**Kick-off: bump-and-go toy scooter with police figure**

Our customer is a toy brand that sells only through its own web shop. It wants a battery toy for children from three years: a helmeted police officer, pistol in hand, riding what looks like a two-wheeled balancing scooter with a large lit ring on each side. The toy drives by itself, plays a tune and flashes coloured lamps. It only has to look as if it balances, and it must stay standing when switched off. Plan for 200,000 a year.

What it must do:

- Run on three AA cells (IEC LR6, up to 14.5 x 50.5 mm), 4.5 V, at 1.8 W.
- Drive at 0.1 to 0.3 m/s on smooth indoor floors. At any obstacle it finds a new direction unaided, without stalling or falling over.
- Turn the rings at 20 to 40 rpm. A child will hold them, and that must break nothing.
- Stay within 130 mm wide, 115 mm deep and 230 mm high, for the customer's parcel box.
- Weigh at most 350 g with cells.

Parcels get thrown and children drop things. The unpacked toy must survive falls of 0.9 m onto a hard floor, on any side. Most returns of such toys are for something snapped off or a toy dead on arrival, so our returns desk must be able to open the body with a screwdriver.

It has to pass the toy standards (ASTM F963, EN 71). We also ask that anything a child can grip takes a 67 N pull in any direction without shedding small parts. The battery cover needs a tool, keeps its screw when open, and holds against 67 N at any edge.

We mould and assemble in house. Regular suppliers do die casting, sheet metal, turned parts, wire and springs, rubber, textiles, printing, circuit boards, motors and packaging.

## Design

**A balancing scooter that must not balance**

A toy that really balanced on its two rings would need two motors and a controller, and it would fall over at switch-off. So the rings hang 10.5 mm clear of the floor, and small wheels carry the toy: a driven pair under the front and two free 16 mm wheels at the rear, 56 mm behind.

Each ring is 76 mm across, beside a body 67 mm wide. With a clear dome on each ring and the pistol reaching just past one of them, the toy is 117 mm wide. The figure brings the height to 203 mm.

**Turning away from any obstacle**

A bumper switch with a steered wheel would need a second motor, and would only notice what touches the bumper. Here rings, pistol and helmet can all catch. The wheels feel every one of those contacts, so the drive itself does the steering.

Both drive wheels sit in a turret that swivels without end. A vertical shaft down its middle turns the axle through a pinion and a crown gear. On open floor the axle needs little torque and the tyres' grip holds the turret's direction. When the toy is blocked, the reaction at the crown gear swings the turret until the wheels can pull away.

The tyres carry about half of 310 g. At a friction of 0.8 they slip at 1.52 N x 0.8 = 1.2 N. The pinion then pushes the turret round with up to 1.2 N x 8 mm / 2 = 4.8 N mm, against an estimated 1 N mm of drag in its bearing. Both wheels are fast on one axle, which would resist the swing, so one axle bearing is a slot with 0.8 mm of float: that wheel can lift and slip.

Putting the motor inside the turret would save gears. But a 20 x 25 mm can, lying level, measures 32 mm across its corners, more than the whole 28 mm turret, and its leads would need sliding contacts in any position. The motor stays in the body, and no wire crosses a joint.

**One motor for wheels and rings**

A brushed 130 motor gives about 0.7 N mm near 7,000 rpm at 4.5 V. Three steps of module 0.5 gears, 8:32, 10:36 and 8:16, make 28.8 to 1. That is 243 rpm on 16 mm wheels, or 0.2 m/s. The push available is 0.7 x 28.8 / 8 = 2.5 N, or 1.8 N at 70 % efficiency. The tyres slip first, so a wall does not stall the motor.

The rings share a 4 mm cross shaft. A 20-tooth gear takes power from the 36-tooth gear on the upright shaft and turns a single-start worm on a 30-tooth wheel. That is 240 to 1 in all, or 29 rpm. More spur gears could do it, but the worm also turns the drive from vertical to crosswise.

A worm cannot be driven backwards by a child's hand, so its wheel runs free on the shaft and a spring presses it against six ramps. The spring gives about 3 N. The ramps let go at 3 N x tan(41.4° + 11.3°) x 4 mm, or about 16 N mm, which is 0.4 N at a ring's rim.

**Cells low, head light**

The cells lie fore and aft behind the turret, in a bay 44.6 mm wide. Laid across, they would need a door 55 mm wide, and the lugs for the rear wheels' pins start 23.8 mm from the middle. The gearbox sits on the bay's roof. Head and helmet have walls of 1.25 mm against 1.7 mm on the body, because they sit highest.

The door hooks in with three tongues and closes with one M2 screw, which a nylon washer keeps on the open door. Ribs between and around the cells stiffen it.

**A figure that gets dropped on its head**

The figure is two ABS halves, screwed and cemented along the seam. In the fist they trap the tang of the soft pistol, on a 2.4 mm pin. Its neck is an oval tube, 17 x 12.5 mm with 2.2 mm walls. Its section modulus is 243 mm³, so at 45 MPa it bears about 11 N m. The moment of a fall on the helmet, and the notch at the neck's roots, are still to be set against that. A flange on top of the neck is trapped by the two head halves, and the oval stops the head from turning. Inside the helmet a cross of ribs stands on the head, so a blow does not rest on the glue alone. The boots are screwed to a ribbed pad from inside the body.

**Materials and what moulding asks of them**

At 200,000 a year nearly every shaped plastic piece is injection moulded. Body, rings and figure are ABS; the battery door is glass-filled nylon; lens and domes are clear PC; the chin strap and the pistol are soft PVC; the drive wheels are PP with TPE tyres.

The body parts at the height of the ring axis. Hub holes, lens window, lamp windows and switch slot all lie across that seam, so they are plain notches in the two rims. In the body, only the rear-pin holes and the 19 sound holes need slides; the figure's four boot screw holes need them too.

In every gear mesh nylon runs on acetal. Gates leave stubs, so the gears carry theirs where nothing runs.

The shafts are headed from steel wire, stepped so that the gears are pressed home against shoulders, then knurled and nickel plated. Contacts are stamped strip. Motor, speaker, switch and screws are bought.

**Supply and wiring**

The motor takes 0.25 A, the speaker 0.1 A and the lamps 0.135 A when all are lit. One resettable fuse of 0.75 A guards the pack. A second guards the motor: it holds 0.25 A and surely trips at 0.5 A. A blocked motor draws an estimated 0.55 to 0.6 A from fresh cells, so the margin is thin on both sides, and with worn cells the fuse may leave a blocked motor on to overheat. So the sound board also cuts it off. Once a second it opens the motor's circuit for 5 ms and reads the voltage across the motor. A turning motor makes about 4.5 - 0.25 x 6 = 3 V from fresh cells and less from worn ones, but a blocked one makes none. After two readings without voltage the motor stays off until the toy is switched off and on again. This is to be tested with worn cells. Ribs in front of the contacts keep the flat end of a reversed cell off the metal.

Twelve leads are soldered at both ends. A fork on the gearbox keeps the front and right lamp leads off the turning cross shaft.

**Order of assembly and the returns desk**

The turret, its axle and the gearbox are built on the bench. The gearbox is screwed into the lower body, then lens, boards and speaker drop into slots, and the cross shaft's wheel rolls down the worm into its saddles. The figure is screwed to the upper body, and four screws from below close the shells. Then the rings are pressed on, the domes snapped in and the cells fitted. The same four screws open the body again, with the rings in place.

**How it stands against the memo**

- **Volume:** moulding, heading and stamping suit 200,000 a year; tools are not costed.
- **Size:** met, at 117 x 100 x 203 mm over pistol, domes, lens ribs and switch lever, against 130 x 115 x 230 mm.
- **Mass:** 310 g by estimate against 350 g; to be weighed.
- **Supply:** three AA cells fit: at their largest they take 2 x 14.7 + 14.5 = 43.9 mm of the bay's 44.6 mm, and leave their springs 3.5 mm. 1.8 W is 0.4 A, which holds only if lamps and speaker average 0.15 A of their 0.235 A. To be tested.
- **Speed:** 0.2 m/s by calculation against 0.1 to 0.3 m/s, met at 4.5 V.
- **Obstacles:** no stall by calculation; the escape itself is to be tested, above all on slippery floors, and where a catch high up takes load off the tyres.
- **Falling over:** at 0.2 m/s the impact can lift the toy's mass by v²/2g = 2 mm. The centre of mass is an estimated 56 mm up and midway between the axles. Tipping straight forward then needs √(56² + 28²) − 56 = 6.6 mm, but tipping diagonally, with the drive axle in line with one rear wheel, the edge runs 14 mm from the centre of mass, and √(56² + 14²) − 56 = 1.7 mm is enough. So a fall is not ruled out: the rear wheels must stand wider apart, or the mass lie lower. Then to be tested.
- **Standing when off:** met, on its four small wheels: by the same estimate the centre of mass stays at least 14 mm inside their contacts.
- **Rings:** 29 rpm against 20 to 40 rpm, met. The clutch protects the teeth; its slip torque is to be measured.
- **Falls of 0.9 m:** to be tested, on the helmet, the pistol and the boots' screws first.
- **Toy standards (ASTM F963, EN 71):** not shown yet. Small parts after the falls and pulls, the sound level and the heat of a blocked motor are to be tested before release.
- **67 N pull:** to be tested. A stiff pistol would fail: across the muzzle, 40 N x 34 mm on a wrist of 32 mm³ is already 42 MPa, about the yield of ABS, and a child could choke on the piece. I accepted a slim wrist for the figure's looks, so the pistol is soft PVC. It bends until the pull acts an estimated 14 mm from the wrist, and 67 N x 14 mm / 32 mm³ is 29 MPa. The notch at the cuff raises that by a factor not yet worked out; if it comes to the yield, the wrist must be thicker. Each half of the pin in the fist takes 33.5 N x 1.2 mm / 1.36 mm³ = 30 MPa. The tang has 11 mm² beside the pin, so it takes 6 MPa, about half of what soft PVC bears. The pistol's hold in the fist is to be tested. Rings, domes, wheels and tyres are to be pulled too.
- **Battery cover:** tool and captive screw, met. At the middle of its rear edge, 67 N would lift an ABS door 3.4 mm, less than its 4.2 mm end rib. At the rear corner on the screw's side, 67 N would be about its limit, so a child might reach the cells. The door is therefore glass-filled nylon, over twice as stiff and strong as ABS: the edge should lift less than 3.4 / 2 = 1.7 mm, and the corner should bear about 2 x 67 = 134 N. To be tested.
- **Opening:** met for the body. The cemented figure and bonded helmet do not come apart.

design.py (build123d, millimetres) builds the pieces and their assembly, and ends with product, the parts list, where each made piece names the folder of its shop programs. Its other words: bodies: what moves as one, the first standing still; joins: how the copies of a body hold; joints: a tree, each at 0 in the pose drawn; flexible: thin and springy; couples: gears, screws, belts and cables; rolls: how it runs on the floor; cables: drawn only; order: each copy with the way it comes from, and how far; show: about six seconds of the product at work; along: threaded on before the wire is fixed; yearly: how many are made in a year; spec: the ratings, loads, sizes and flows of such a product; drives: what moves each axis. Part 1 of 3:

FILE: design.py
"""Balancing Car: a bump-and-go toy scooter with a police figure, turning light rings and a tune."""

import math
from functools import cache
from itertools import accumulate

from build123d import *

# x runs across the body toward the figure's left, y to the rear, z up from the floor.

WALL, HEAD_WALL = 1.5, 1.25  # head and helmet are thinner, to keep the weight low
DRAFT = 0.6  # degrees, on ribs and bosses
SLOPE = math.tan(math.radians(DRAFT))
UP, DOWN = (Align.CENTER, Align.CENTER, Align.MIN), (Align.CENTER, Align.CENTER, Align.MAX)
SIDES = (1, -1)

# Tapping screws 2.3 and their bosses
SCREW_D, SCREW_L = 2.3, 8
PILOT_D, CLEAR_D, BOSS_D, WELL_D, TUBE_D = 1.8, 2.5, 4.8, 4.6, 7.3
SEAT = 1.8  # what a screw's head bears on

# A pin gate leaves a stub, which has room over it: on a wide hub it runs round outside the thrust boss
GATE_ROOM, GATED_HUB_D, THRUST_D = 0.6, 6.8, 4.6

# Body
BODY_W, BODY_WALL, BODY_EDGE, BODY_DRAFT = 67, 1.7, 3, 1
FRONT, BOTTOM, DECK = -41.2, 10, 66.5
SPLIT = 48.5  # the shells part at the height of the rings' axis
BACK, BACK_R = 55, 14
NOSE_R, CURL_Z, CURL_Y, KEEL_R = 7.5, 41, -24, 3.5
NOSE_RAKE = {1: 4, -1: 2}  # degrees that the front leans in above and below the seam
LIP_H, LIP_INSET = 1.2, 1
PAD_W, PAD_L, PAD_TOP = 38, 34, 70.7
BROW_W, BROW_TOP = 25, 63.5
CHIN_TOP_W, CHIN_LOW_W, CHIN_LOW, CHIN_Y = 28, 22, 20, -39.9
TURRET_Y, SKIRT_D, SKIRT_LOW, SKIRT_WALL = -23, 32.6, 5.3, 1.3
FRONT_SCREW = (25, -34.3)
REAR_SCREW = (27.8, 46.5)
BODY_SCREWS = [(s * x, y) for x, y in (FRONT_SCREW, REAR_SCREW) for s in SIDES]
WINDOW_Y, WINDOW = 9.5, (6, 17)  # the side lamps shine through two of these
PAD_RIBS, PAD_RIB, PAD_FLOOR = (8.6, 17.6), (1.2, 42, 6.5), 2.5  # carry a knock on the figure into the deck
SADDLE_X, SADDLE_T, SADDLE_L = 24.3, 1.4, 8  # bearings of the cross shaft

# Front lens: half widths and heights of its clipped outline
LENS_CORNERS = [(15, 36.5), (24.7, 43), (24.7, 52.5), (18.5, 58.8)]
LENS_FACE, LENS_BACK, LENS_BEVEL, LENS_WALL = -42.8, -38.2, 2.6, 1.2
LENS_RIBS, LENS_PITCH, LENS_RIB_H = 5, 8, 0.6
LENS_TAB = (3, 8)

# Rings and domes
RING_D, RING_X, RING_W, RING_R = 76, 35.3, 13, 3.5
DOME_D, DOME_RISE, DOME_RIM, DOME_WALL = 58.6, 9.5, 2, 1.3
DOME_FLAT = 0.45  # on the rim, so that the gate's stub clears the ring
LEDGE_D, SPOKES, SPOKE_W, HUB_DISC_D = 51.5, 3, 5, 15
RING_HUB_D, RING_HUB_X, RING_GRIP, GUSSET_T = 8.5, 25.3, 6, 1.8
TAB_ARC, TAB_L, TAB_T, BARB = 14, 6.5, 1.1, 0.8
FACETS = [(0, 1), (7.5, 9), (11.5, 18), (16, 18), (21, 18), (26.3, 18)]  # radius and count of each round of facets
MEDALLION_D, MEDALLION_RISE = 12.5, 0.4  # the round lens that stands over the facets in the dome's middle
FACET_H, FACET_TOP = 0.5, 0.72  # each facet stands on bevels: their height, and the share that stays flat
RING_TURNS = (0, 58)

# Battery bay for three IEC LR6 cells (14.5 x 50.5 at most)
CELL_D, CELL_L, CELL_PITCH, CELL_Z = 14.3, 50.3, 14.7, 19
BAY_W, BAY_Y0, BAY_Y1, BAY_ROOF, BAY_TOP = 44.6, -3.7, 51.7, 26.5, 28
BAY_Y, BAY_L, DOOR_SEAT = (BAY_Y0 + BAY_Y1) / 2, BAY_Y1 - BAY_Y0, BOTTOM + WALL
DOOR_W, DOOR_PLAY, DOOR_SCREW, DOOR_EAR, DOOR_EAR_W, DOOR_EAR_T = 46.2, 0.2, (26.8, BAY_Y), 3, 11, 2.3
DOOR_RIBS = {-21.3: (1.6, 2.5), -CELL_PITCH / 2: (1.2, 4.5), CELL_PITCH / 2: (2.2, 4.5), 20.6: (3, 4.5)}  # place, thickness and height of the ribs beside the cells: stoutest on the side that the screw alone holds
DOOR_END_RIB, EAR_SEAT, EAR_NOTCH = (1.2, 4.2), BOTTOM + DOOR_EAR_T, (1.8, 4.8)
WASHER_D, WASHER_HOLE, WASHER_T, NUT_Z, NUT_KEEPER = 4, 1.6, 0.4, EAR_SEAT + 2, 16.5
DIMPLE_D, DIMPLE_H, CONTACT_BARB = 2, 0.6, 0.3
TONGUES, TONGUE_W, TONGUE_L, TONGUE_T = [BAY_Y + k * 15 for k in (-1, 0, 1)], 6, 2.6, 2.2
CONTACT_T, CONTACT_W, CONTACT_LOW, TAG_W, TAG_H, TAG_HOLE, TAG_SLOT = 0.4, 10, 11.8, 3.2, 4.8, 1.1, 1.9
CELL_SPRING_D, CELL_SPRING_WIRE, CELL_SPRING_FREE = 4.5, 0.4, 7.5
CELL_SPRING_L = BAY_L - 2 * CONTACT_T - DIMPLE_H - CELL_L

# Wheels
WHEEL_D, WHEEL_W, WHEEL_X = 16, 4, 6.9
AXLE_Z = WHEEL_D / 2
TYRE_T, TYRE_W, FLANGE_H, FLANGE_W = 1.5, 3, 0.8, 0.9  # each tyre lies in a groove between two flanges
DRIVE_W = TYRE_W + 2 * FLANGE_W
REAR_Y, REAR_X = 33, 30.5
REAR_PIN_L, REAR_PIN_JOURNAL, REAR_PIN_HEAD, LUG_X = 9, 3.25, (4.6, 1), 23.8
REAR_PIN_X = LUG_X + 0.6
SWIVEL = -25

# Gear train, module 0.5
MODULE, BACKLASH, PRESSURE = 0.5, 0.05, math.radians(20)
MOTOR_TEETH, CROWN_TEETH, PINION_TEETH, SPUR_TEETH = 8, 32, 10, 36
AXLE_PINION_TEETH, AXLE_TEETH, TAKE_OFF_TEETH, WORM_WHEEL_TEETH = 8, 16, 20, 30
SMALL_SHIFT, PINION_SHIFT, PINION_ADDENDUM, SPUR_ADDENDUM = 0.45, 0.3, 0.85, 0.95
MOTOR_PINION, AXLE_PINION = (4.5, 2.4), (2.7, 1.8)  # lengths of teeth and hub
PINION_HUB_D, AXLE_PINION_HUB_D = 4.6, 5.6
GEAR_W, GEAR_HUB_D, AXLE_HUB_D, CROWN_T = 3, 4.2, 4.8, 1.2
WORM_D, WORM_L, WORM_LEAD = 6, 9, math.pi * MODULE
SHAFT_D, JOURNAL_D, AXLE_COLLAR = 2, 2.8, (3.6, 1.2)  # a knurled seat of 2.2 over its crests passes a journal's bearing freely
RING_SEAT_D, CROSS_D, CLUTCH_JOURNAL_D, CROSS_L = 3.5, 4, 5, 88  # likewise each step of the cross shaft
PRESS, LIGHT_PRESS = 0.05, 0.03  # on the diameter: moulded bores that grip a knurl, and those in ABS
MOTOR_PRESS, PIN_PRESS = 0.1, 0.02  # the 1.9 bore of a stock pinion for the motor's plain shaft, and the seat of the crown gear's pin
PLAY, GEAR_PLAY = 0.15, 0.1  # bores that run, greased, and those that keep two gears in mesh
CROWN_X = -MODULE * (PINION_TEETH + SPUR_TEETH) / 2
WORM_Y = -(WORM_D + MODULE * WORM_WHEEL_TEETH) / 2
WORM_X = math.sqrt((MODULE * (SPUR_TEETH + TAKE_OFF_TEETH) / 2) ** 2 - (WORM_Y - TURRET_Y) ** 2)
CLUTCH_D, CLUTCH_L, CLUTCH_TEETH, CLUTCH_TOOTH = 10, 4.5, 6, (1.6, 0.6)
WORM_WHEEL_L, COLLAR_L = 5, 4
CLUTCH_X = WORM_X - WORM_WHEEL_L / 2
CLUTCH_SPRING_D, CLUTCH_SPRING_WIRE, CLUTCH_SPRING_L, CLUTCH_SPRING_FREE = 6.5, 0.5, 8, 12

# 130 motor
MOTOR_D, MOTOR_FLATS, MOTOR_L, MOTOR_CAP, MOTOR_TAGS = 20.1, 15.1, 25, 5, 3
MOTOR_SHAFT_L, MOTOR_BOSS_D, MOTOR_BOSS_H, MOTOR_TAG_X = 9, 6.1, 1.6, 6.6
MOTOR_REAR_D, MOTOR_REAR_H = 10, 2  # the boss on its plastic end cap
MOTOR_Y = -7.3

# Gearbox
BOX_WALL, BOX_FLOOR = 1.3, BAY_TOP + WALL
MOTOR_Z = BOX_FLOOR + 0.05 + MOTOR_FLATS / 2
GEAR_Z = BOX_FLOOR + 0.3
HUB_TOP = MOTOR_Z - GATE_ROOM
CROWN_ROOT = MOTOR_Z - MODULE * (MOTOR_TEETH / 2 + SMALL_SHIFT + 1.15)
BOX_FRONT, BOX_RIGHT, BOX_STEP = -33.2, 12.7, -3.9
CRADLE_W, CRADLE_END, CRADLE_RIBS = MOTOR_D + 0.4, MOTOR_Y + MOTOR_L + 0.15, (-1, 9)
LID_SCREWS = [(-25, -10.5), (16, -13), (2, 12)]
BOX_SCREWS, EAR_T = [(19.5, -21), (-26.8, -21), (26.4, 30.5)], 2.5
LID_DOWELS, DOWEL_D, DOWEL_L, DOWEL_TAPER, DOWEL_PLAY = [(1.5, -1.2), (12.8, -30.8)], 2, 2.2, 0.3, 0.05
BOX_DOWELS = [LID_DOWELS[0], (18, 26)]
CROWN_PIN_L, CROWN_PIN_Z, WORM_SHAFT_Z = 12, 26.8, 26.5
FORK_Y, FORK_Z = 5, 54  # holds the leads of the front and right lamps clear of the cross shaft

# Turret, with heights from its axle
TURRET_D, NECK_D, SHOULDER_D = 28, 8, 11
TURRET_ROOF, SHOULDER_Z, NECK_TOP, COVER_LOW, COVER_T = 9, 11.5, 19.6, -3.6, 1.2
SPIGOT_T, SPIGOT_H, BLISTER_T = 1, 1.6, 0.8
CASE_W, CASE_L, CASE_WALL, COVER_SCREW_Y, AXLE_FLOAT = 12.4, 15.4, 1.2, 10.2, 0.8
AXLE_PINION_Z, UPRIGHT_L, UPRIGHT_JOURNAL = 3, 28, 2.5
AXLE_CROWN_ROOT, AXLE_CROWN_OUTER = MODULE * (AXLE_PINION_TEETH / 2 + SMALL_SHIFT + 1.15), 1.2

# Shafts: diameter and length of each step
UPRIGHT_SHOULDER = GEAR_Z - AXLE_Z - AXLE_PINION_Z
UPRIGHT_STEPS = [(SHAFT_D, sum(AXLE_PINION)), (JOURNAL_D, UPRIGHT_SHOULDER - sum(AXLE_PINION)), (SHAFT_D, UPRIGHT_L - UPRIGHT_SHOULDER)]
AXLE_STEPS = [(SHAFT_D, DRIVE_W), (JOURNAL_D, WHEEL_X - AXLE_COLLAR[1]), AXLE_COLLAR, (JOURNAL_D, WHEEL_X), (SHAFT_D, DRIVE_W)]
WORM_STEPS = [(SHAFT_D, HUB_TOP - WORM_SHAFT_Z), (JOURNAL_D, SPLIT - WORM_L / 2 - HUB_TOP), (SHAFT_D, WORM_L)]
CROSS_HALF, CLUTCH_SPAN = CROSS_L / 2 - RING_GRIP, WORM_WHEEL_L + CLUTCH_SPRING_L
CROSS_STEPS = [(RING_SEAT_D, RING_GRIP), (CROSS_D, CROSS_HALF + CLUTCH_X), (CLUTCH_JOURNAL_D, CLUTCH_SPAN), (CROSS_D, CROSS_HALF - CLUTCH_X - CLUTCH_SPAN), (RING_SEAT_D, RING_GRIP)]

# Boards, speaker and switch
BOARD_T, SLOT_PLAY, EDGE_PLAY = 1.6, 0.25, 0.4
SIDE_BOARD, SIDE_BOARD_X, SIDE_NOTCH = (30, 28), 29.3, 10
FRONT_BOARD, FRONT_BOARD_Y, FRONT_BOARD_Z = (36, 14), -26.8, 48
MAIN_BOARD, MAIN_BOARD_X, MAIN_BOARD_Y = (22, 32), -11, 43
MAIN_BOARD_Z = BAY_TOP + MAIN_BOARD[1] / 2
SWITCH_X, SWITCH_BODY, SWITCH_LEVER, SWITCH_TRAVEL, SWITCH_PITCH, SWITCH_HOLE = -13.5, (12.7, 6.9, 8), (4, 3, 4), 4, 4.7, 1.6
FRONT_LED_PITCH, SIDE_LED_Z = 12, 5
# Pairs of solder holes for the leads: place of the plus hole on its board, and the direction to the other
LEAD_D, LEAD_PITCH = 0.9, 3.6
SOUND_PADS = {"battery": ((3.7, -13.6), 180), "motor": ((3.6, -7), 0), "left": ((-8.4, 13.4), 0), "front": ((-1.8, 13.4), 0), "right": ((4.8, 13.4), 0), "speaker": ((-8.6, 5.8), 90)}
FRONT_PADS, SIDE_PADS = ((-6, 1.4), 90), ((8, -2.4), 270)
SPEAKER_D, SPEAKER_H, SPEAKER_RIM, SPEAKER_RIM_H = 28, 5, 2, 0.6
SPEAKER_TRAY, SPEAKER_FLOOR, SPEAKER_CUP, SPEAKER_VENT = 2.6, 22, 13.5, 2.2
SPEAKER_AT, SPEAKER_PAD_Y = (8.5, 51, BAY_TOP + SPEAKER_D / 2), -(SPEAKER_FLOOR + SPEAKER_CUP) / 4
GRILLE_Z, GRILLE_HOLE, GRILLE_ROUNDS = 38.8, 1.8, [(0, 1), (3.6, 6), (7, 12)]  # radius and count of each round of sound holes

# Figure, with heights from the pad. Rows: height, middle, half width, depth in front, depth behind
FIGURE_Y = -0.5
TORSO = [(20, 0, 6, 4, 4), (22.5, 0, 12.8, 10, 8), (26, 0, 15, 12.8, 10), (32, 0, 15, 13.6, 10), (39, 0, 14.7, 13.8, 10), (45, 0, 14.1, 13, 9.7), (50, 0, 13.2, 11.2, 8.8), (53.3, 0, 11.5, 9, 7.5)]
LEG = [(6, 12.8, 5, 5, 5), (9.5, 12.6, 5.9, 6.2, 6), (13.5, 11.8, 7.3, 7.6, 7.2), (18, 10.3, 8, 8.3, 7.8), (22, 8.7, 7.8, 8.5, 7.6), (27, 7, 6.4, 7.5, 7)]
BOOT = [(0, 13.5, 7.2, 12.4, 7.4), (1.5, 13.5, 7.9, 13.2, 8), (3.3, 13.5, 8, 13.2, 8.1), (5.4, 13.4, 7.6, 12, 7.9), (7.3, 13.2, 6.3, 9, 6.8), (8.6, 12.8, 3.8, 4.2, 4)]
SOLES, BOOT_SPLAY = {1: 1, -1: 2.3}, 3.5
HEEL, HEEL_X, HEEL_SUNK = (8.5, 8.5), 12.5, 0.5
HEELS = {-1: HEEL, 1: (6, 6)}  # a block and a screw under each half of each boot
BOOT_PILOT = SCREW_L - PAD_FLOOR + 0.7
HEM, BELT = (25.5, 31.5), (31.5, 36)
POCKET, POCKET_AT = (8, 7.5), (6.8, 43.5)
HOLSTER_AT, HOLSTER = (15.4, 0, 31.2), (3.8, 5.5, 4.5, 4.6)
VEST_STRAP, BELT_STUDS, STUD_D = (8.5, 44, 3.6, 16.4), (4, 9.4), 1.3
FOLD_W, FOLD_H = 1.8, 0.45  # creases of the cloth: half width of their swell, and its height
SLEEVE_FOLDS = [(20, 18), (22.6, 6), (25.2, -12)]  # distance out, and lean
TROUSER_FOLDS = [(22, 14), (20, -8), (10.6, 8)]  # height, and lean
SHOULDER_X, WRIST_X, REACH = 16, 31, 5.5  # the arms sweep forward between shoulder and wrist
# Arms. Rows: distance out, height, half height, half depth
ARMS = {1: [(9, 49, 3.8, 4), (13, 48.6, 5.4, 5.2), (18, 47.6, 5.5, 5.2), (23, 46, 5, 4.7), (28, 45, 4.3, 4.1), (33, 45.3, 3.4, 3.4)],
        -1: [(9, 48.5, 3.8, 4), (14, 47.6, 5, 5), (19, 46.3, 4.9, 4.8), (25, 45.5, 4.3, 4.3), (31, 46.2, 3.6, 3.6), (37, 48.4, 3.1, 3.1)]}
FISTS = {1: (35.8, 47.2, 5.4), -1: (-40.8, 51.8, 5.4)}
CUFFS = {1: (31.2, 45.3, 10), -1: (-35.2, 47.7, 152)}  # place and direction
THUMB = (33.8, 49.5, 100, 6.3, 2.1)  # root, direction, length, radius
WRIST_D = 7.4  # from cuff to fist, on the hand that holds the pistol
PISTOL_AT, PISTOL_AIM, PISTOL_T = (-35, 57.4), 27, 5
SLIDE_L, SLIDE_H = 26.5, 6.3
PISTOL_PLACE = Pos(PISTOL_AT[0], -REACH, PISTOL_AT[1]) * Rot(0, PISTOL_AIM, 0)
TANG, TANG_PIN, TANG_PIN_D = (-2.8, -4.6, 5, 10.2), (-2.9, -6.4), 2.4  # the soft pistol's tang: its middle, width and height, and the pin that holds it in the fist
FIGURE_SCREWS, FIGURE_PINS = (29, 44), [(-33, 46.9), (30, 45.1)]
# The neck is an oval tube with rounded roots, which bears 11 N m from a fall on the helmet
NECK, NECK_WALL, NECK_ROOT, NECK_PLAY = (17, 12.5), 2.2, 0.8, 0.1
NECK_FLANGE, FLANGE_T, COLLAR_H = (22, 17.5), 2.2, 2.8

# Head, with heights from its underside. Rows as for the figure
HEAD_Z, HEAD_FULL = 124.1, 2.3
NECK_HEAD = HEAD_Z - PAD_TOP + COLLAR_H + 0.2  # the underside of the neck's flange, from the pad
HEAD = [(0, 0, 7.5, 6, 8), (1.5, 0, 14.5, 12, 15), (5, 0, 21.6, 19, 22.5), (11.2, 0, 28.3, 24.8, 29), (18.4, 0, 31.9, 27.6, 32.5), (26, 0, 33.2, 28.3, 34), (33, 0, 33.1, 27.8, 34),
        (40, 0, 31.8, 26.4, 33), (47, 0, 28.8, 23.6, 30.5), (54, 0, 23.3, 19, 26), (60, 0, 16, 12, 19), (63.5, 0, 8, 5.5, 9.5)]
EAR_AT, EAR = (31.7, 30), (4.6, 8.5, 2.5, 5.6)  # half width, depth in front, depth behind, half height
HEAD_SCREW, HEAD_TUBE, HEAD_PIN = (12, 12), 9, (18, 52.5)
PEG_D, HELMET_RIBS, HELMET_RIB_LOW = 6, (42, 10, 24), 15  # the ribs reach across, before and behind the peg, and end blunt

# Chin strap seen from the side, in the head's heights: its front edge and its rear edge
STRAP_T, BUCKLE_T = 1.3, 2.2
STRAP_FRONT = [(-9, 47), (-13.5, 36), (-17, 26), (-19.6, 18.5), (-21.6, 13.4), (-24, 11.6), (-30, 13)]
STRAP_REAR = [(-5, 47), (-9.6, 35), (-13.6, 25), (-16.6, 17.5), (-19, 11.5), (-20.8, 7), (-22, 0)]
CHIN_CUP = [(0, 11.6), (4.5, 11.1), (9, 10.4), (14.6, 11.8), (18, 16)]  # its upper edge seen from the front, from the middle out
STRAP_TOP, BUCKLE_AT, BUCKLE, BUCKLE_LEAN = 45, (-16.5, 22.5), (5, 7), 1.2

# Helmet, about the middle of its crown. Every 20 degrees from the front: height of the crease, radius and height of the rim, and drop of the rim's underside
HELMET_AT, HELMET_R, HELMET_H = (0, 9.6, 166), 36.3, 37.3
BRIM = [(22.5, 37, 17, 5), (21, 37.9, 15.4, 4.8), (16, 39.3, 10.2, 3), (7, 39.6, 0.3, 0.2), (-3.5, 38.5, -11, 0), (-8, 37.5, -17, 0), (-10, 37.4, -19.4, 0), (-11.5, 37.4, -20.8, 0), (-13, 37.5, -22, 0), (-13.5, 37.6, -22.5, 0)]
BRIM_T, HELMET_DRAFT = 1.6, 2
BEAD_W, BEAD_H = 2.6, 0.45  # the rolled edge round the rim
SEAM_D, SEAM_DEPTH = 0.6, 0.2  # the round groove over the crown, from ear to ear


# ---------------------------------------------------------------- features that many pieces share


def level(z, toward):
    """The level plane at z, looking toward that height."""
    return Plane((0, 0, z), (1, 0, 0), (0, 0, 1 if toward > z else -1))


def block(x, y, w, l, root, tip, mode=Mode.ADD, draft=DRAFT):
    """A rib or pocket from root to tip in z, w by l at its tip and wider at its root."""
    grow = 2 * abs(tip - root) * math.tan(math.radians(draft))
    with BuildSketch(level(root, tip).shift_origin((x, y, root))) as foot:
        Rectangle(w + grow, l + grow)
    extrude(foot.sketch, abs(tip - root), taper=draft, mode=mode)


def post(x, y, d, root, tip, mode=Mode.ADD):
    """A round boss or well from root to tip in z, d across at its tip."""
    add(Solid.make_cone(d / 2 + abs(tip - root) * SLOPE, d / 2, abs(tip - root), level(root, tip).shift_origin((x, y, root))), mode=mode)


def post_y(x, z, d, root, tip, mode=Mode.ADD):
    """The same along y."""
    add(Solid.make_cone(d / 2 + abs(tip - root) * SLOPE, d / 2, abs(tip - root), Plane((x, root, z), (0, 0, 1), (0, tip - root, 0))), mode=mode)


def block_y(x, z, w, h, root, tip, mode=Mode.ADD, draft=1):
    grow = 2 * abs(tip - root) * math.tan(math.radians(draft))
    with BuildSketch(Plane((x, root, z), (1, 0, 0), (0, tip - root, 0))) as foot:
        Rectangle(w + grow, h + grow)
    extrude(foot.sketch, abs(tip - root), taper=draft, mode=mode)


def rod(d, a, b, mode=Mode.ADD):
    """A plain cylinder from point a to point b."""
    way = Vector(b) - Vector(a)
    add(Solid.make_cylinder(d / 2, way.length, Plane(a, z_dir=way)), mode=mode)


def bore(d, a, b):
    rod(d, a, b, Mode.SUBTRACT)


def pilot(mouth, floor):
    """The drafted hole that a tapping screw cuts its thread in."""
    way, r = Vector(floor) - Vector(mouth), PILOT_D / 2 + 0.04
    add(Solid.make_cone(r, r - way.length * SLOPE, way.length, Plane(mouth, z_dir=way)), mode=Mode.SUBTRACT)


def dowels(places, z):
    """Locating pins that stand on z. They taper, so that they always enter and the screws draw them home."""
    with Locations(*[(x, y, z) for x, y in places]):
        Cone(DOWEL_D / 2, (DOWEL_D - DOWEL_TAPER) / 2, DOWEL_L, align=UP)


def turned(points, arc=360, mode=Mode.ADD):
    """A profile of (radius, height) revolved about z."""
    with BuildSketch(Plane.XZ) as profile:
        with BuildLine():
            Polyline(*points, close=True)
        make_face()
    return revolve(profile.sketch, Axis.Z, arc, mode=mode)


def hub_bore(d, low, high, lead=0.2):
    """A through bore with a lead-in at both ends."""
    turned([(0, low), (d / 2 + lead, low), (d / 2, low + lead), (d / 2, high - lead), (d / 2 + lead, high), (0, high)], mode=Mode.SUBTRACT)


def loop(points):
    """A smooth closed curve through evenly counted points."""
    return Wire([Edge.make_spline([Vector(p) for p in points], periodic=True, parameters=list(range(len(points) + 1)))])


def oval(way, half, front, back, full=2, splay=0, count=20):
    """Points round a section, starting opposite the half (-1 front, 1 back) that is kept. full: 2 is an ellipse, more is squarer; splay turns the toe out and the heel in."""
    for k in range(count):
        s, c = -way * math.sin(2 * math.pi * k / count), -way * math.cos(2 * math.pi * k / count)
        r = (abs(s) ** full + abs(c) ** full) ** (-1 / full)
        yield half * r * s - splay * r * c * abs(r * c), (back if c > 0 else front) * r * c


def grown(rows, by):
    """The rows of a skin that lies so far outside (or inside) the given one."""
    out = []
    for k, (z, x, *sizes) in enumerate(rows):
        a, b = rows[max(k - 1, 0)], rows[min(k + 1, len(rows) - 1)]
        lean = math.atan2(b[2] - a[2], b[0] - a[0])
        out.append((z - by * math.sin(lean), x, *(s + by * math.cos(lean) for s in sizes)))
    return out


def sculpted(way, rows, side=1, lift=0, full=2, splay=0):
    """A smooth upright solid through rows; its flat ends have draft away from the seam."""
    leans = [2 * SLOPE, *[0] * (len(rows) - 2), -2 * SLOPE]
    return Solid.make_loft([loop([(side * x + u, v, z + lift + lean * way * v) for u, v in oval(way, *sizes, full, side * splay)]) for lean, (z, x, *sizes) in zip(leans, rows)])


def egg(way, x, y, z, half, front, back, high):
    """A small rounded lump: a knee pad, a holster, an ear."""
    return sculpted(way, [(high * math.sin(t), x, *(s * math.cos(t) for s in (half, front, back))) for t in map(math.radians, (-75, -50, -25, 0, 25, 50, 75))], lift=z).translate((0, y, 0))


# ---------------------------------------------------------------- helmet, head and strap


def helmet_round(place):
    """A closed curve round the helmet; place gives radius and height from a row of BRIM."""
    rows = [BRIM[abs(k)] for k in range(1 - len(BRIM), len(BRIM) - 1)]
    turns = [math.pi * (k / (len(BRIM) - 1) - 1) for k in range(len(rows))]
    return loop([(r * math.sin(t), -r * math.cos(t), z) for t, (r, z) in zip(turns, map(place, rows))])


def crown(z, share, inset):
    """Radius and height on the crown, a share of the way from its top down to height z."""
    r, h, top = HELMET_R - inset, HELMET_H - inset, math.radians(2)
    t = top + share * ((math.acos(z / h) if z > 0 else math.pi / 2 - z / h) - top)
    arc = min(t, math.radians(90 - HELMET_DRAFT))  # under this the skirt runs on straight
    return r * (math.sin(arc) + (t - arc) * math.cos(arc)), h * (math.cos(arc) - (t - arc) * math.sin(arc))


def on_brim(b, back, proud):
    """Radius and height so far back from the rim toward the crease, and so far proud of the brim."""
    rim = Vector(b[1] - 0.5, b[2] + BRIM_T / 2 - 0.2)
    way = (Vector(crown(b[0], 1, 0)) - rim).normalized()
    return tuple(rim + way * back + Vector(way.Y, -way.X) * proud)[:2]


def web_root(b):
    """Where the inside of the peak's web meets the crown: part of the way from the rim to the crease."""
    rim, crease = Vector(b[1] - 1.7, b[2] - BRIM_T / 2), Vector(crown(b[0] - 1.5, 1, HEAD_WALL))
    return tuple(rim + (crease - rim) * (0.15 + 0.08 * b[3]))[:2]


def helmet_rounds():
    """The curves of the crown's outside, of the brim out to its edge, of the brim's underside, and of the crown's inside."""
    shares = [k / 16 for k in range(17)]
    over = [
        *[helmet_round(lambda b: on_brim(b, *place)) for place in ((BEAD_W + 0.5, 0), (BEAD_W, BEAD_H), (0, BEAD_H))],
        helmet_round(lambda b: (b[1], b[2] - BRIM_T / 2 + 0.4)),
    ]
    # The peak is a plate with a web under it that runs down to the forehead, and is cored before and behind the web
    under = [
        helmet_round(lambda b: (b[1] - 0.4, b[2] - BRIM_T / 2)),
        helmet_round(lambda b: (b[1] - 0.6 - 0.63 * b[3], b[2] - BRIM_T / 2 + 0.34 * b[3])),
        helmet_round(lambda b: (b[1] - 0.8 - 0.64 * b[3], b[2] - BRIM_T / 2 - b[3])),
        helmet_round(lambda b: (b[1] - 1.7 - 0.68 * b[3], b[2] - BRIM_T / 2 - b[3])),
        helmet_round(web_root),
    ]
    return [helmet_round(lambda b: crown(b[0], s, 0)) for s in shares], over, under, [helmet_round(lambda b: crown(b[0] - 1.5, s, HEAD_WALL)) for s in shares]


def sewn(skins, ends):
    """The solid that these skins and two flat end curves shut in."""
    return Solid(Shell([*(f for s in skins for f in s.faces()), *map(Face, ends)])).fix()


def helmet_peg():
    """Enters the top of the head and stands on it with four ribs"""
    y, low = FIGURE_Y - HELMET_AT[1], HEAD_Z + HEAD[-1][0] - HELMET_AT[2]
    across, before, behind = HELMET_RIBS
    with BuildPart() as peg:
        block(0, y, across, HEAD_WALL, HELMET_H, HELMET_RIB_LOW)
        block(0, y + (behind - before) / 2, HEAD_WALL, before + behind, HELMET_H, HELMET_RIB_LOW)
        add(head_skin(1, 0.05).translate((0, y, HEAD_Z - HELMET_AT[2])), mode=Mode.SUBTRACT)
        post(0, y, PEG_D, HELMET_H, low - 4)
        post(0, y, PEG_D - 2.7, low - 4, HELMET_H, Mode.SUBTRACT)
        with Locations((0, 0, HELMET_H - HELMET_R)):
            Sphere(HELMET_R - HEAD_WALL / 2 - 0.1, rotation=(90, 0, 0), mode=Mode.INTERSECT)
    return peg.part


def helmet_seam():
    """The round cord whose print is the seam."""
    row, proud = [sum(pair) / 2 for pair in zip(*BRIM[4:6])], SEAM_D / 2 - SEAM_DEPTH
    half = [*(crown(row[0], k / 8, -proud) for k in range(1, 9)), on_brim(row, BEAD_W + 0.3, proud)]
    with BuildPart() as cord:
        with BuildLine(Plane.XZ) as path:
            Spline(*[(-r, z) for r, z in half[::-1]], *half)
        with BuildSketch(Plane(path.line @ 0, (0, 1, 0), path.line % 0)):
            Circle(SEAM_D / 2)
        sweep()
    return cord.part


def make_helmet():
    outside, over, under, inside = helmet_rounds()
    with BuildPart() as helmet:
        add(sewn([Shell.make_loft(outside), Shell.make_loft([outside[-1], *over, *under, inside[-1]], ruled=True), Shell.make_loft(inside)], [outside[0], inside[0]]))
        add(helmet_peg())
        add(helmet_seam(), mode=Mode.SUBTRACT)
    return helmet.part


def head_skin(way, by=0):
    return sculpted(way, grown(HEAD, by), full=HEAD_FULL)


@cache
def head_half(way):
    """The plain shell on one side of the seam (-1: the face), and the room in it."""
    half, front, back, high = EAR
    with BuildPart() as shell:
        add(head_skin(way))
        add([egg(way, s * EAR_AT[0], 0, EAR_AT[1], *EAR) for s in SIDES])
        split(bisect_by=Plane.XZ, keep=Keep.TOP if way < 0 else Keep.BOTTOM)
    with BuildPart() as room:
        add(head_skin(way, -HEAD_WALL))
        add([egg(way, s * (EAR_AT[0] - 1.6), 0, EAR_AT[1], half - 1.4, front - 4, back - 1.2, high - 2.2) for s in SIDES])
        block_y(0, 0, 2 * NECK_FLANGE[0], 2 * COLLAR_H, way * 22, -way, Mode.SUBTRACT)  # the collar under the neck's flange
    return shell.part, room.part


def neck_hole():
    """The hole in the head's collar, bevelled at both ends to clear the neck's roots"""
    with BuildPart() as hole:
        for z, by in ((-0.5, 1.1), (0.6, 0), (COLLAR_H - 0.5, 0), (COLLAR_H + 0.6, 1.1)):
            with BuildSketch(Plane.XY.offset(z)):
                SlotOverall(*(size + 2 * (NECK_PLAY + by) for size in NECK))
        loft(ruled=True)
    return hole.part


def head_openings():
    """Halves of the holes for the neck and for the helmet's peg."""
    add(neck_hole(), mode=Mode.SUBTRACT)
    bore(PEG_D + 0.25, (0, 0, HEAD[-1][0] - 5), (0, 0, HEAD[-1][0] + 1))


def make_face_shell():
    shell, room = head_half(-1)
    (x, z), (pin_x, pin_z) = HEAD_SCREW, HEAD_PIN
    with BuildPart() as hollow:
        add(room)
        for s in SIDES:
            post_y(s * x, z, BOSS_D, -30, -HEAD_TUBE, Mode.SUBTRACT)
            post_y(s * pin_x, pin_z, 4, -20, 0, Mode.SUBTRACT)
    with BuildPart() as face:
        add(shell)
        add(hollow.part, mode=Mode.SUBTRACT)
        head_openings()
        for s in SIDES:
            pilot((s * x, -HEAD_TUBE, z), (s * x, -HEAD_TUBE - 10, z))
            post_y(s * pin_x, pin_z, 2.05, 0, -8, Mode.SUBTRACT)
            for rise in (-1.6, 1.8):  # the folds of the ear
                post_y(s * (EAR_AT[0] + 4), EAR_AT[1] + rise, 2.2, -12, -2, Mode.SUBTRACT)
    return face.part


def make_head_back():
    shell, room = head_half(1)
    (x, z), (pin_x, pin_z) = HEAD_SCREW, HEAD_PIN
    with BuildPart() as hollow:
        add(room)
        for s in SIDES:
            post_y(s * x, z, TUBE_D, 35, -HEAD_TUBE, Mode.SUBTRACT)
            post_y(s * pin_x, pin_z, 3.6, 25, 0, Mode.SUBTRACT)
    with BuildPart() as back:
        add(shell)
        add(hollow.part, mode=Mode.SUBTRACT)
        head_openings()
        for s in SIDES:  # screw wells and pins
            add(Solid.make_cone(TUBE_D / 2 + HEAD_TUBE * SLOPE, TUBE_D / 2, HEAD_TUBE, Plane((s * x, 0, z), (0, 0, 1), (0, -1, 0))))
            post_y(s * x, z, WELL_D, 35, SEAT - HEAD_TUBE, Mode.SUBTRACT)
            bore(CLEAR_D, (s * x, -HEAD_TUBE, z), (s * x, 0, z))
            post_y(s * pin_x, pin_z, 1.9, 0, -3)
    return back.part


def strap_band(front, rear):
    """What lies between two curves of the side view, right across the head."""
    with BuildPart() as band:
        with BuildSketch(Plane.YZ):
            with BuildLine():
                Spline(*front)
                Spline(*rear)
                Line(front[0], rear[0])
                Polyline(front[-1], (front[-1][0], rear[-1][1]), rear[-1])
            make_face()
        extrude(amount=40, both=True)
    return band.part


def buckle_band():
    (y, z), (w, h) = BUCKLE_AT, BUCKLE
    with BuildPart() as band:
        with BuildSketch(Plane.YZ):
            with BuildLine():
                Polyline(*[(y + u * w / 2 + v * BUCKLE_LEAN, z + v * (h / 2 + 0.1 * u)) for u, v in ((-1, -1), (1, -1), (1, 1), (-1, 1))], close=True)
            make_face()
        extrude(amount=40, both=True)
    return band.part


def make_chin_strap():
    with BuildPart() as buckles:
        add(buckle_band())
        add(head_skin(-1, BUCKLE_T), mode=Mode.INTERSECT)
    with BuildPart() as strap:
        add(strap_band(STRAP_FRONT, STRAP_REAR))
        add(head_skin(-1, STRAP_T), mode=Mode.INTERSECT)
        add(buckles.part)
        with BuildSketch(Plane.XZ.offset(-STRAP_FRONT[-1][0])) as over_chin:
            with BuildLine():
                edge = Spline(*[(-x, z) for x, z in CHIN_CUP[:0:-1]], *CHIN_CUP)
                Line(edge @ 0, edge @ 1)
            make_face()
        extrude(over_chin.sketch, 12, dir=(0, 1, 0.03), mode=Mode.SUBTRACT)
        add(head_skin(-1, 0.03), mode=Mode.SUBTRACT)
        split(bisect_by=Plane.XY.offset(STRAP_TOP), keep=Keep.BOTTOM)
    return strap.part


# ---------------------------------------------------------------- figure


def sweep_at(x):
    """The y of the figure's seam at x."""
    return -REACH * min(max((abs(x) - SHOULDER_X) / (WRIST_X - SHOULDER_X), 0), 1)


def figure_side(way, far=150):
    """All that lies before (-1) or behind (1) the figure's stepped seam."""
    with BuildPart() as side:
        with BuildSketch(Plane.XY.offset(-far)):
            with BuildLine():
                Polyline(*[(x, sweep_at(x)) for x in (-far, -WRIST_X, -SHOULDER_X, SHOULDER_X, WRIST_X, far)], (far, way * far), (-far, way * far), close=True)
            make_face()
        extrude(amount=2 * far, dir=(0, 0, 1))
    return side.part


def arm(way, side, by=0, rows=None):
    return Solid.make_loft([loop([(side * x, sweep_at(x) + v, z + u) for u, v in oval(way, high + by, deep + by, deep + by)]) for x, z, high, deep in rows or ARMS[side]])


def capsule(x, y, z, aim, length, r):
    """A finger: round-ended, from its root, at an angle in the front view."""
    with BuildPart() as finger:
        with BuildSketch(Plane.XZ):
            with Locations((length / 2 - r / 2, 0)):
                SlotCenterToCenter(length - r, 2 * r)
            split(bisect_by=Plane.XZ)
        revolve(axis=Axis.X)
    return Pos(x, y, z) * Rot(0, -aim, 0) * Rot(-90, 0, 0) * finger.part


def relief(way, high, *patches):
    """Patches (x, z, width, height) and studs (x, z, diameter) that stand so high on the torso: pockets, straps, a belt."""
    with BuildPart() as raised:
        for x, z, *size in patches:
            (block_y if len(size) == 2 else post_y)(x, z, *size, -way, way * 18)
        add(sculpted(way, grown(TORSO, high)), mode=Mode.INTERSECT)
    return raised.part


def row_at(rows, place):
    """The row of sizes at a place between two of the given rows."""
    a, b = next(pair for pair in zip(rows, rows[1:]) if pair[1][0] >= place)
    return [u + (v - u) * (place - a[0]) / (b[0] - a[0]) for u, v in zip(a, b)]


def folds(way, side):
    """The creases round a sleeve, and those across the front of a trouser leg."""
    for out, lean in SLEEVE_FOLDS:
        _, z, high, deep = row_at(ARMS[side], out)
        front, back = (deep + FOLD_H, deep - 1)[::-way]
        yield Pos(side * out, sweep_at(out), z + 0.5) * Rot(0, 90 + side * lean, 0) * egg(way, 0, 0, 0, high - 0.1, front, back, FOLD_W)
    for z, lean in TROUSER_FOLDS * (way < 0):
        _, x, half, front, back = row_at(LEG, z)
        yield Pos(side * x, 0, z) * Rot(0, side * lean, 0) * egg(way, 0, 0, 0, half - 0.5, front + FOLD_H, back - 2, FOLD_W)


def neck(way):
    """The torso with the neck on it, and the flange that lies on the head's collar."""
    low = TORSO[-1][0]
    with BuildPart() as bust:
        add(sculpted(way, TORSO))
        block_y(0, NECK_HEAD + FLANGE_T / 2, NECK_FLANGE[0], FLANGE_T, -way * NECK_FLANGE[1] / 2, way * NECK_FLANGE[1] / 2, draft=DRAFT)
        with BuildSketch(Plane.XY.offset(low - 1)):
            SlotOverall(*NECK)
        extrude(amount=NECK_HEAD - low + 2)
        fillet([e for e in bust.edges(Select.NEW) if e.bounding_box().size.Z < 1], NECK_ROOT)
    return bust.part


def pistol(way):
    """Half of the pistol, from its rear toward the muzzle along -x."""
    with BuildPart() as gun:
        for outline, thick in (
            ([(0, 0), (-SLIDE_L, 0), (-SLIDE_L, SLIDE_H - 0.8), (0.8 - SLIDE_L, SLIDE_H), (0, SLIDE_H), (1.2, SLIDE_H - 2)], PISTOL_T - 0.8),  # frame
            ([(-0.6, 2.4), (0.4 - SLIDE_L, 2.4), (0.4 - SLIDE_L, SLIDE_H - 1), (-0.6, SLIDE_H - 1)], PISTOL_T),  # slide
            ([(-1.5, 1), (-8.5, 1), (-7.5, -4), (-5, -2.6)], PISTOL_T - 0.4),  # grip, down to the fist
            ([(-7, 1.5), (-13, 1.5), (-12.6, -2.2), (-10.6, -3.8), (-7, -3.8)], PISTOL_T - 2),  # trigger guard
            ([(-22.5, 5.5), (-25, 5.5), (-24.7, SLIDE_H + 1), (-23.3, SLIDE_H + 1)], 2),  # front sight
            ([(-1.5, 5.5), (-4.5, 5.5), (-4, SLIDE_H + 0.9), (-1.8, SLIDE_H + 0.9)], 2),  # rear sight
        ):
            with BuildSketch(Plane((0, -way, 0), (1, 0, 0), (0, way, 0))):
                with BuildLine():
                    Polyline(*[(x, -way * z) for x, z in outline], close=True)
                make_face()
            extrude(amount=thick / 2 + 1, dir=(0, way, 0), taper=2)
        with Locations(*[(x, way * PISTOL_T / 2, 3.85) for x in (-23.5, -21.5, -19.5, -17.5, -4.5, -2.5)]):  # serrations
            Box(1, 0.7, 4, mode=Mode.SUBTRACT)
        block_y(-12, 4.7, 6.5, 1.6, way * PISTOL_T, way * (PISTOL_T / 2 - 0.3), Mode.SUBTRACT)  # ejection port
        block_y(-19.5, 1.1, 12, 0.6, way * PISTOL_T, way * (PISTOL_T / 2 - 0.7), Mode.SUBTRACT)  # groove of the rail
        add(capsule(-8.5, 0, -1.4, 180, 4, 1.9))  # the finger on the trigger
        if way < 0:
            add(capsule(-3.6, -1.7, -0.1, 100, 4.8, 1.9))  # and the thumb up across the frame
        block_y(*TANG, -way, way * (PISTOL_T / 2 - 0.2), draft=2)
        bore(TANG_PIN_D + 0.2, *[(TANG_PIN[0], y, TANG_PIN[1]) for y in (-4, 4)])
        split(bisect_by=Plane.XZ, keep=Keep.TOP if way < 0 else Keep.BOTTOM)
    return PISTOL_PLACE * gun.part


def tang_seat(way):
    """The room for the pistol's tang in one half of the fist, round half of its pin."""
    x, z, w, h = TANG
    with BuildPart() as seat:
        block_y(x, z, w + 0.2, h + 0.2, -way, way * (PISTOL_T / 2 - 0.1), draft=2)
        post_y(*TANG_PIN, TANG_PIN_D, way * 3, -way * 2, Mode.SUBTRACT)
    return PISTOL_PLACE * seat.part


def make_pistol():
    with BuildPart() as whole:
        for way in SIDES:
            add(pistol(way))
    return whole.part


@cache
def figure_half(way):
    """The outside of one half with its uniform, and the room in it."""
    flap = (POCKET_AT[1] + POCKET[1] / 2 - 1, POCKET[0] + 0.8, 2.8)
    with BuildPart() as skin:
        add(neck(way))
        rod(WRIST_D, *[(x, -REACH, z) for x, z, _ in (CUFFS[-1], FISTS[-1])])
        for s in SIDES:
            add(sculpted(way, LEG, s))
            add(sculpted(way, BOOT, s, SOLES[s], splay=BOOT_SPLAY))
            add(arm(way, s))
            for fold in folds(way, s):
                add(fold)
            x, z, r = FISTS[s]
            with Locations((x, -REACH, z)):
                Sphere(r, rotation=(90, 0, 0))
            x, z, aim = CUFFS[s]
            add(Solid.make_torus(3.2, 1.3, Plane((x, -REACH, z), (0, -way, 0), (math.cos(math.radians(aim)), 0, math.sin(math.radians(aim))))))
        add(capsule(THUMB[0], -REACH, *THUMB[1:]))
        add(egg(way, *HOLSTER_AT, *HOLSTER))
        block_y(15.2, 35.4, 3.4, 3.8, -way, way * 2.2)  # and the grip that stands out of it
        add(relief(way, 0.6, (0, sum(HEM) / 2 + 0.5, 40, HEM[1] - HEM[0] + 1)))
        add(relief(way, 1.1, (0, sum(BELT) / 2, 40, BELT[1] - BELT[0] - 0.5)))
        if way < 0:
            add(relief(way, 0.5, (0, 43.5, 1.4, 16), *[(s * VEST_STRAP[0], *VEST_STRAP[1:]) for s in SIDES]))  # zip and vest straps
            add(relief(way, 0.9, *[(s * POCKET_AT[0], POCKET_AT[1], *POCKET) for s in SIDES]))
            add(relief(way, 1.2, *[(s * POCKET_AT[0], POCKET_AT[1] - 0.3, 1.6, POCKET[1] - 1.5) for s in SIDES]))  # pleats
            add(relief(way, 1.5, *[(s * POCKET_AT[0], *flap) for s in SIDES]))
            add(relief(way, 1.9, *[(s * POCKET_AT[0], flap[0], STUD_D) for s in SIDES]))  # buttons
            add(relief(way, 1.45, *[(s * x, sum(BELT) / 2, STUD_D) for s in SIDES for x in BELT_STUDS]))
            add(relief(way, 1.6, *[(x, sum(BELT) / 2, w, 2.8) for x, w in ((0, 5), (-7, 3), (7, 3), (-11.5, 2), (11.5, 2))]))  # buckle and belt loops
            for s in SIDES:
                add(egg(way, s * 11.4, -5.2, 15.5, 4.6, 4, 2, 4.8))  # knee pad
            for k in (-1, 0, 1):  # fingers
                add(capsule(FISTS[1][0] - 1.2, -REACH - 3.9 + 0.7 * abs(k), FISTS[1][1] + 2.3 * k, 0, 4.2, 1.8))
                add(capsule(FISTS[-1][0] + 1.2 + 0.9 * k, -REACH - 3.9 + 0.7 * abs(k), FISTS[-1][1] + 2.1 * k - 0.5, 180 - PISTOL_AIM, 4.2, 1.8))
        add(figure_side(way), mode=Mode.INTERSECT)
    with BuildPart() as room:
        add(sculpted(way, grown(TORSO, -WALL - 0.1)[:-1]))
        for s in SIDES:
            add(sculpted(way, grown(LEG, -WALL - 0.1), s))
            add(sculpted(way, [(WALL, *BOOT[1][1:2], *(v - WALL for v in BOOT[1][2:])), *grown(BOOT, -WALL)[2:]], s, SOLES[s], splay=BOOT_SPLAY - 0.6))
            add(arm(way, s, -WALL - 0.2, ARMS[s][:-1]))
        x, z, r = FISTS[1]
        with Locations((x, -REACH, z)):
            Sphere(r - 2, rotation=(90, 0, 0))
        add(tang_seat(way))  # the other fist is filled by the pistol's tang
        add(egg(way, HOLSTER_AT[0] - 1.2, *HOLSTER_AT[1:], HOLSTER[0] - 0.6, *(size - WALL - 0.2 for size in HOLSTER[1:])))  # cores the holster
        with BuildSketch(Plane.XY.offset(NECK_HEAD)):  # the neck's bore, shut by its flange
            SlotOverall(*(size - 2 * NECK_WALL for size in NECK))
        extrude(amount=TORSO[-2][0] - 2 - NECK_HEAD)
    return skin.part, room.part


def heel_screws(way):
    return [(s * HEEL_X, way * HEELS[way][1] / 2) for s in SIDES]


def heel_ribs(way):
    """Takes from a half's room the ribs for the screws from under the pad"""
    for s in SIDES:
        block_y(s * HEEL_X, 3.9, 4.2, 6.8, way * 16, -way, Mode.SUBTRACT)


def heel_blocks(way):
    """The blocks that the boots stand on."""
    w, l = HEELS[way]
    for s in SIDES:
        high = SOLES[s] + HEEL_SUNK + 0.4
        block_y(s * HEEL_X, high / 2 - HEEL_SUNK + 0.08, w, high, 0, way * l, draft=DRAFT)


def make_figure_front():
    skin, room = figure_half(-1)
    with BuildPart() as hollow:
        add(room)
        for z in FIGURE_SCREWS:
            post_y(0, z, BOSS_D, -16, 0, Mode.SUBTRACT)
        heel_ribs(-1)
    with BuildPart() as front:
        add(skin)
        heel_blocks(-1)
        add(hollow.part, mode=Mode.SUBTRACT)
        for z in FIGURE_SCREWS:
            pilot((0, 0, z), (0, -10, z))
        for x, y in heel_screws(-1):
            bore(PILOT_D, (x, y, -1), (x, y, BOOT_PILOT))
        for x, z in FIGURE_PINS:
            post_y(x, z, 1.3, -REACH, 1.2 - REACH)
    return front.part


def make_figure_back():
    skin, room = figure_half(1)
    with BuildPart() as hollow:
        add(room)
        for z in FIGURE_SCREWS:
            post_y(0, z, TUBE_D, 14, 0, Mode.SUBTRACT)
        heel_ribs(1)
    with BuildPart() as back:
        add(skin)
        heel_blocks(1)
        add(hollow.part, mode=Mode.SUBTRACT)
        for z in FIGURE_SCREWS:
            post_y(0, z, WELL_D, 14, SEAT, Mode.SUBTRACT)
            bore(CLEAR_D, (0, 0, z), (0, 3, z))
        for x, y in heel_screws(1):
            bore(PILOT_D, (x, y, -1), (x, y, BOOT_PILOT))
        for x, z in FIGURE_PINS:
            bore(1.45, (x, -REACH - 0.5, z), (x, 1.4 - REACH, z))
    return back.part

# ---------------------------------------------------------------- body


@cache
def body_skin(way, inset=0):
    """The body above (1) or below (-1) its seam, or a skin so far inside it."""
    lean, rake = (math.tan(math.radians(a)) for a in (BODY_DRAFT, NOSE_RAKE[way]))
    far, past = DECK if way > 0 else BOTTOM, 5
    with BuildPart() as skin:
        with BuildSketch(Plane.YZ) as side:  # it runs on past the seam
            with BuildLine():
                nose = (FRONT - rake * past, SPLIT - way * past)
                tail = [(BACK + lean * past, SPLIT - way * past), (BACK - lean * abs(far - SPLIT), far)]
                if way > 0:
                    Polyline(nose, *tail, (FRONT + rake * (DECK - SPLIT), DECK), close=True)
                else:
                    bow = Line(nose, (FRONT + rake * (SPLIT - CURL_Z), CURL_Z))
                    TangentArc(bow @ 1, (CURL_Y, BOTTOM), tangent=bow % 1)
                    Polyline(nose, *tail, (CURL_Y, BOTTOM))
            make_face()
            for end, radius in zip((0, -1), (NOSE_R, BACK_R) if way > 0 else (KEEL_R, KEEL_R)):
                fillet(side.vertices().group_by(Axis.Y)[-(way > 0)].sort_by(Axis.X)[end], radius)
            if inset:
                offset(amount=-inset, kind=Kind.INTERSECTION)
        extrude(amount=BODY_W, both=True)
        split(bisect_by=level(SPLIT, SPLIT + way))
        for s in SIDES:
            split(bisect_by=Plane((s * (BODY_W / 2 - inset), 0, SPLIT), z_dir=(s, 0, way * lean)), keep=Keep.BOTTOM)
        flanks = skin.faces().sort_by(Axis.X)
        fillet([e for f in (flanks[0], flanks[-1]) for e in f.edges() if abs(e.center().Z - SPLIT) > 0.01], BODY_EDGE - inset)
    return skin.part


def seam_ring(outer, inner, high, mode):
    """The lip, or its rebate, between two insets from the seam's outline."""
    with BuildSketch(Plane.XY.offset(SPLIT)) as ring:
        with Locations((0, (FRONT + BACK) / 2)):
            for inset, how in ((outer, Mode.ADD), (inner, Mode.SUBTRACT)):
                RectangleRounded(BODY_W - 2 * inset, BACK - FRONT - 2 * inset, BODY_EDGE - inset, mode=how)
    extrude(ring.sketch, high, mode=mode)


def lens_outline(y, inset):
    with BuildSketch(Plane.XZ.offset(-y)) as outline:
        with BuildLine():
            Polyline(*LENS_CORNERS, *[(-x, z) for x, z in LENS_CORNERS[::-1]], close=True)
        make_face()
        offset(amount=-inset, kind=Kind.INTERSECTION)
    return outline.sketch


def seam_slot(middle, w, low, high):
    """The outline of an upright slot, with draft away from the seam."""
    edge = [(w / 2 - abs(z - SPLIT) * math.tan(math.radians(BODY_DRAFT)), z) for z in (low, SPLIT, high)]
    return Face(Wire.make_polygon([*[(middle + u, z) for u, z in edge], *[(middle - u, z) for u, z in edge[::-1]]]))


def body_openings(reach=3):
    """Lens window, hub holes, lamp windows and switch slot: all lie across the seam, and run so far past the walls."""
    with BuildPart() as openings:
        extrude(lens_outline(LENS_BACK, -0.1), FRONT - LENS_BACK - reach, dir=(0, 1, 0))
        for s in SIDES:
            rod(RING_HUB_D + 0.55, (s * (BODY_W / 2 - 2.5), 0, SPLIT), (s * (BODY_W / 2 + reach), 0, SPLIT))  # runs free, and backs the hub when a ring is leant on
            with BuildSketch(Plane.YZ.offset(s * (BODY_W / 2 - 2.5))):
                add([seam_slot(t * WINDOW_Y, WINDOW[0], SPLIT - WINDOW[1] / 2, SPLIT + WINDOW[1] / 2) for t in SIDES])
            extrude(amount=2.5 + reach, dir=(s, 0, 0))
        with BuildSketch(Plane.XZ.offset(3 - BACK)):
            add(seam_slot(SWITCH_X, SWITCH_LEVER[0] + SWITCH_TRAVEL + 1, SPLIT - 2, SPLIT + 2))
        extrude(amount=3 + reach, dir=(0, 1, 0))
    return openings.part

def sound_holes():
    """Round holes before the speaker, all in the lower shell's unbroken back wall"""
    with BuildPart() as holes:
        with BuildSketch(Plane.XZ.offset(BODY_WALL + 0.8 - BACK)):
            with Locations((SPEAKER_AT[0], GRILLE_Z)):
                for radius, count in GRILLE_ROUNDS:
                    with PolarLocations(radius, count):
                        Circle(GRILLE_HOLE / 2)
        extrude(amount=BODY_WALL + 2, dir=(0, 1, 0))
    return holes.part


def chin(inset=0):
    """The raised panel under the lens and the skirt that it runs into."""
    top, low = LENS_CORNERS[0][1] + 1, CHIN_LOW + inset
    with BuildPart() as nose:
        for z, w, y in ((low, CHIN_LOW_W, CHIN_Y), (top, CHIN_TOP_W, FRONT - 0.4)):
            with BuildSketch(Plane.XY.offset(z)):
                with Locations((0, y + inset)):
                    RectangleRounded(w - 2 * inset, 12, max(1.8 - inset, 0.4), align=(Align.CENTER, Align.MIN))
        loft(ruled=True)
        post(0, TURRET_Y, SKIRT_D - 2 * min(inset, SKIRT_WALL), CHIN_LOW + 4, SKIRT_LOW - bool(inset))
    return nose.part


def shared_ribs(way):
    """Takes from a shell's room what both shells have: shaft saddles and the channels of the side boards"""
    root = SPLIT + way * (DECK - SPLIT if way > 0 else SPLIT - BOTTOM)
    for s in SIDES:
        block(s * SADDLE_X, 0, SADDLE_T, SADDLE_L, root, SPLIT - way, Mode.SUBTRACT)
        for t in SIDES:
            block(s * (SIDE_BOARD_X + 1.2), t * (SIDE_BOARD[0] / 2 + 0.1), 5.2, 2.8, root, SPLIT - way, Mode.SUBTRACT)


def shared_seats(way):
    for s in SIDES:
        bore(CROSS_D + PLAY, (s * (SADDLE_X - 2), 0, SPLIT), (s * (SADDLE_X + 2), 0, SPLIT))
        block(s * (SIDE_BOARD_X + BOARD_T / 2), 0, BOARD_T + SLOT_PLAY, SIDE_BOARD[0] + EDGE_PLAY, SPLIT - way * 2, SPLIT + way * (SIDE_BOARD[1] / 2 + (way > 0) * EDGE_PLAY), Mode.SUBTRACT)


def make_upper_body():
    with BuildPart() as room:
        add(body_skin(1, BODY_WALL))
        block(0, FIGURE_Y, PAD_W - 3.6, PAD_L - 3.6, DECK - 3, PAD_TOP - WALL, draft=2)
        shared_ribs(1)
        for s in SIDES:
            block(s * sum(PAD_RIBS) / 2, FIGURE_Y - 1, PAD_RIBS[1] - PAD_RIBS[0], 18, PAD_TOP, PAD_TOP - PAD_FLOOR, Mode.SUBTRACT)
            for x in PAD_RIBS:
                block(s * x, FIGURE_Y, *PAD_RIB[:2], PAD_TOP, DECK - PAD_RIB[2], Mode.SUBTRACT)
        for x, y in BODY_SCREWS:
            post(x, y, BOSS_D, DECK, SPLIT - 1, Mode.SUBTRACT)
        for s in SIDES:  # ribs that back the lens's tabs and hold down the front board
            block(s * (FRONT_SCREW[0] + 0.9), LENS_BACK + 1.8, 1, 3, DECK, SPLIT - 1, Mode.SUBTRACT)
            block(s * 10, FRONT_BOARD_Y - BOARD_T / 2, 1, 5, DECK, FRONT_BOARD_Z + FRONT_BOARD[1] / 2 + EDGE_PLAY, Mode.SUBTRACT)
        block(MAIN_BOARD_X, MAIN_BOARD_Y + BOARD_T / 2, 1, 5, DECK, BAY_TOP + MAIN_BOARD[1] + EDGE_PLAY, Mode.SUBTRACT)
        block(SPEAKER_AT[0], SPEAKER_AT[1] + 1, 1, 7, DECK, BAY_TOP + SPEAKER_D + SLOT_PLAY, Mode.SUBTRACT)
    with BuildPart() as upper:
        add(body_skin(1))
        with BuildPart() as pad:
            with BuildSketch(Plane.XY.offset(DECK - 1)):
                with Locations((0, FIGURE_Y)):
                    RectangleRounded(PAD_W, PAD_L, 2.5)
            extrude(amount=PAD_TOP - DECK + 1, taper=2)
            fillet(pad.edges().group_by(Axis.Z)[-1], 0.8)
        with BuildPart() as brow:
            with BuildSketch(Plane.XY.offset(LENS_CORNERS[-1][1] - 1)):
                with Locations((0, FRONT - 0.2)):
                    RectangleRounded(BROW_W, 8, 2, align=(Align.CENTER, Align.MIN))
            extrude(amount=BROW_TOP - LENS_CORNERS[-1][1] + 1, taper=4)
            fillet(brow.edges().group_by(Axis.Z)[-1], 1.2)
        add(room.part, mode=Mode.SUBTRACT)
        seam_ring(LIP_INSET - 0.05, BODY_WALL + 0.3, LIP_H + 0.2, Mode.SUBTRACT)
        add(body_openings(), mode=Mode.SUBTRACT)
        shared_seats(1)
        for s in SIDES:  # the side boards' channels open into the rebate
            block(s * (SIDE_BOARD_X + BOARD_T), 0, BOARD_T, SIDE_BOARD[0] + 2 * EDGE_PLAY, SPLIT - 1, SPLIT + LIP_H + 0.2, Mode.SUBTRACT)
        for x, y in BODY_SCREWS:
            pilot((x, y, SPLIT), (x, y, SPLIT + 14))
        for way, (w, l) in HEELS.items():  # seats and screw holes for the boots' blocks
            for x, y in heel_screws(way):
                block(x, FIGURE_Y + y, w + 0.4, l + 0.3, PAD_TOP + 1, PAD_TOP - HEEL_SUNK, Mode.SUBTRACT)
                bore(CLEAR_D, (x, FIGURE_Y + y, DECK), (x, FIGURE_Y + y, PAD_TOP))
    return upper.part


def wheel_arch(s, by=0, mode=Mode.SUBTRACT):
    add(Solid.make_cone(WHEEL_D / 2 + 0.9 + by, WHEEL_D / 2 + 1.1 + by, 8, Plane((s * (REAR_X - 0.35 - by), REAR_Y, AXLE_Z), (-s * 1.5 * SLOPE, 0, -1), (s, 0, -1.5 * SLOPE))), mode=mode)


def door_plate(z, play, mode):
    """The door's plate and its thicker ear from z up, or their recess."""
    with BuildSketch(Plane.XY.offset(z)) as plate:
        with Locations((0, BAY_Y)):
            RectangleRounded(DOOR_W + 2 * play, BAY_L + 2 * play, 0.6)
    with BuildSketch(Plane.XY.offset(z)) as lug:
        with Locations((DOOR_SCREW[0] - DOOR_EAR, DOOR_SCREW[1])):
            RectangleRounded(4 * DOOR_EAR + 2 * play, DOOR_EAR_W + 2 * play, DOOR_EAR + play)
    extrude(plate.sketch, WALL, mode=mode)
    extrude(lug.sketch, DOOR_EAR_T, mode=mode)


def contact_places():
    """Middle, width and end (-1 front, 1 rear) of each contact plate."""
    return [(end * off, w, end) for end in SIDES for off, w in ((CELL_PITCH / 2, CELL_PITCH + CONTACT_W), (-CELL_PITCH, CONTACT_W))]


def contact_y(end):
    return BAY_Y + end * (BAY_L - CONTACT_T) / 2
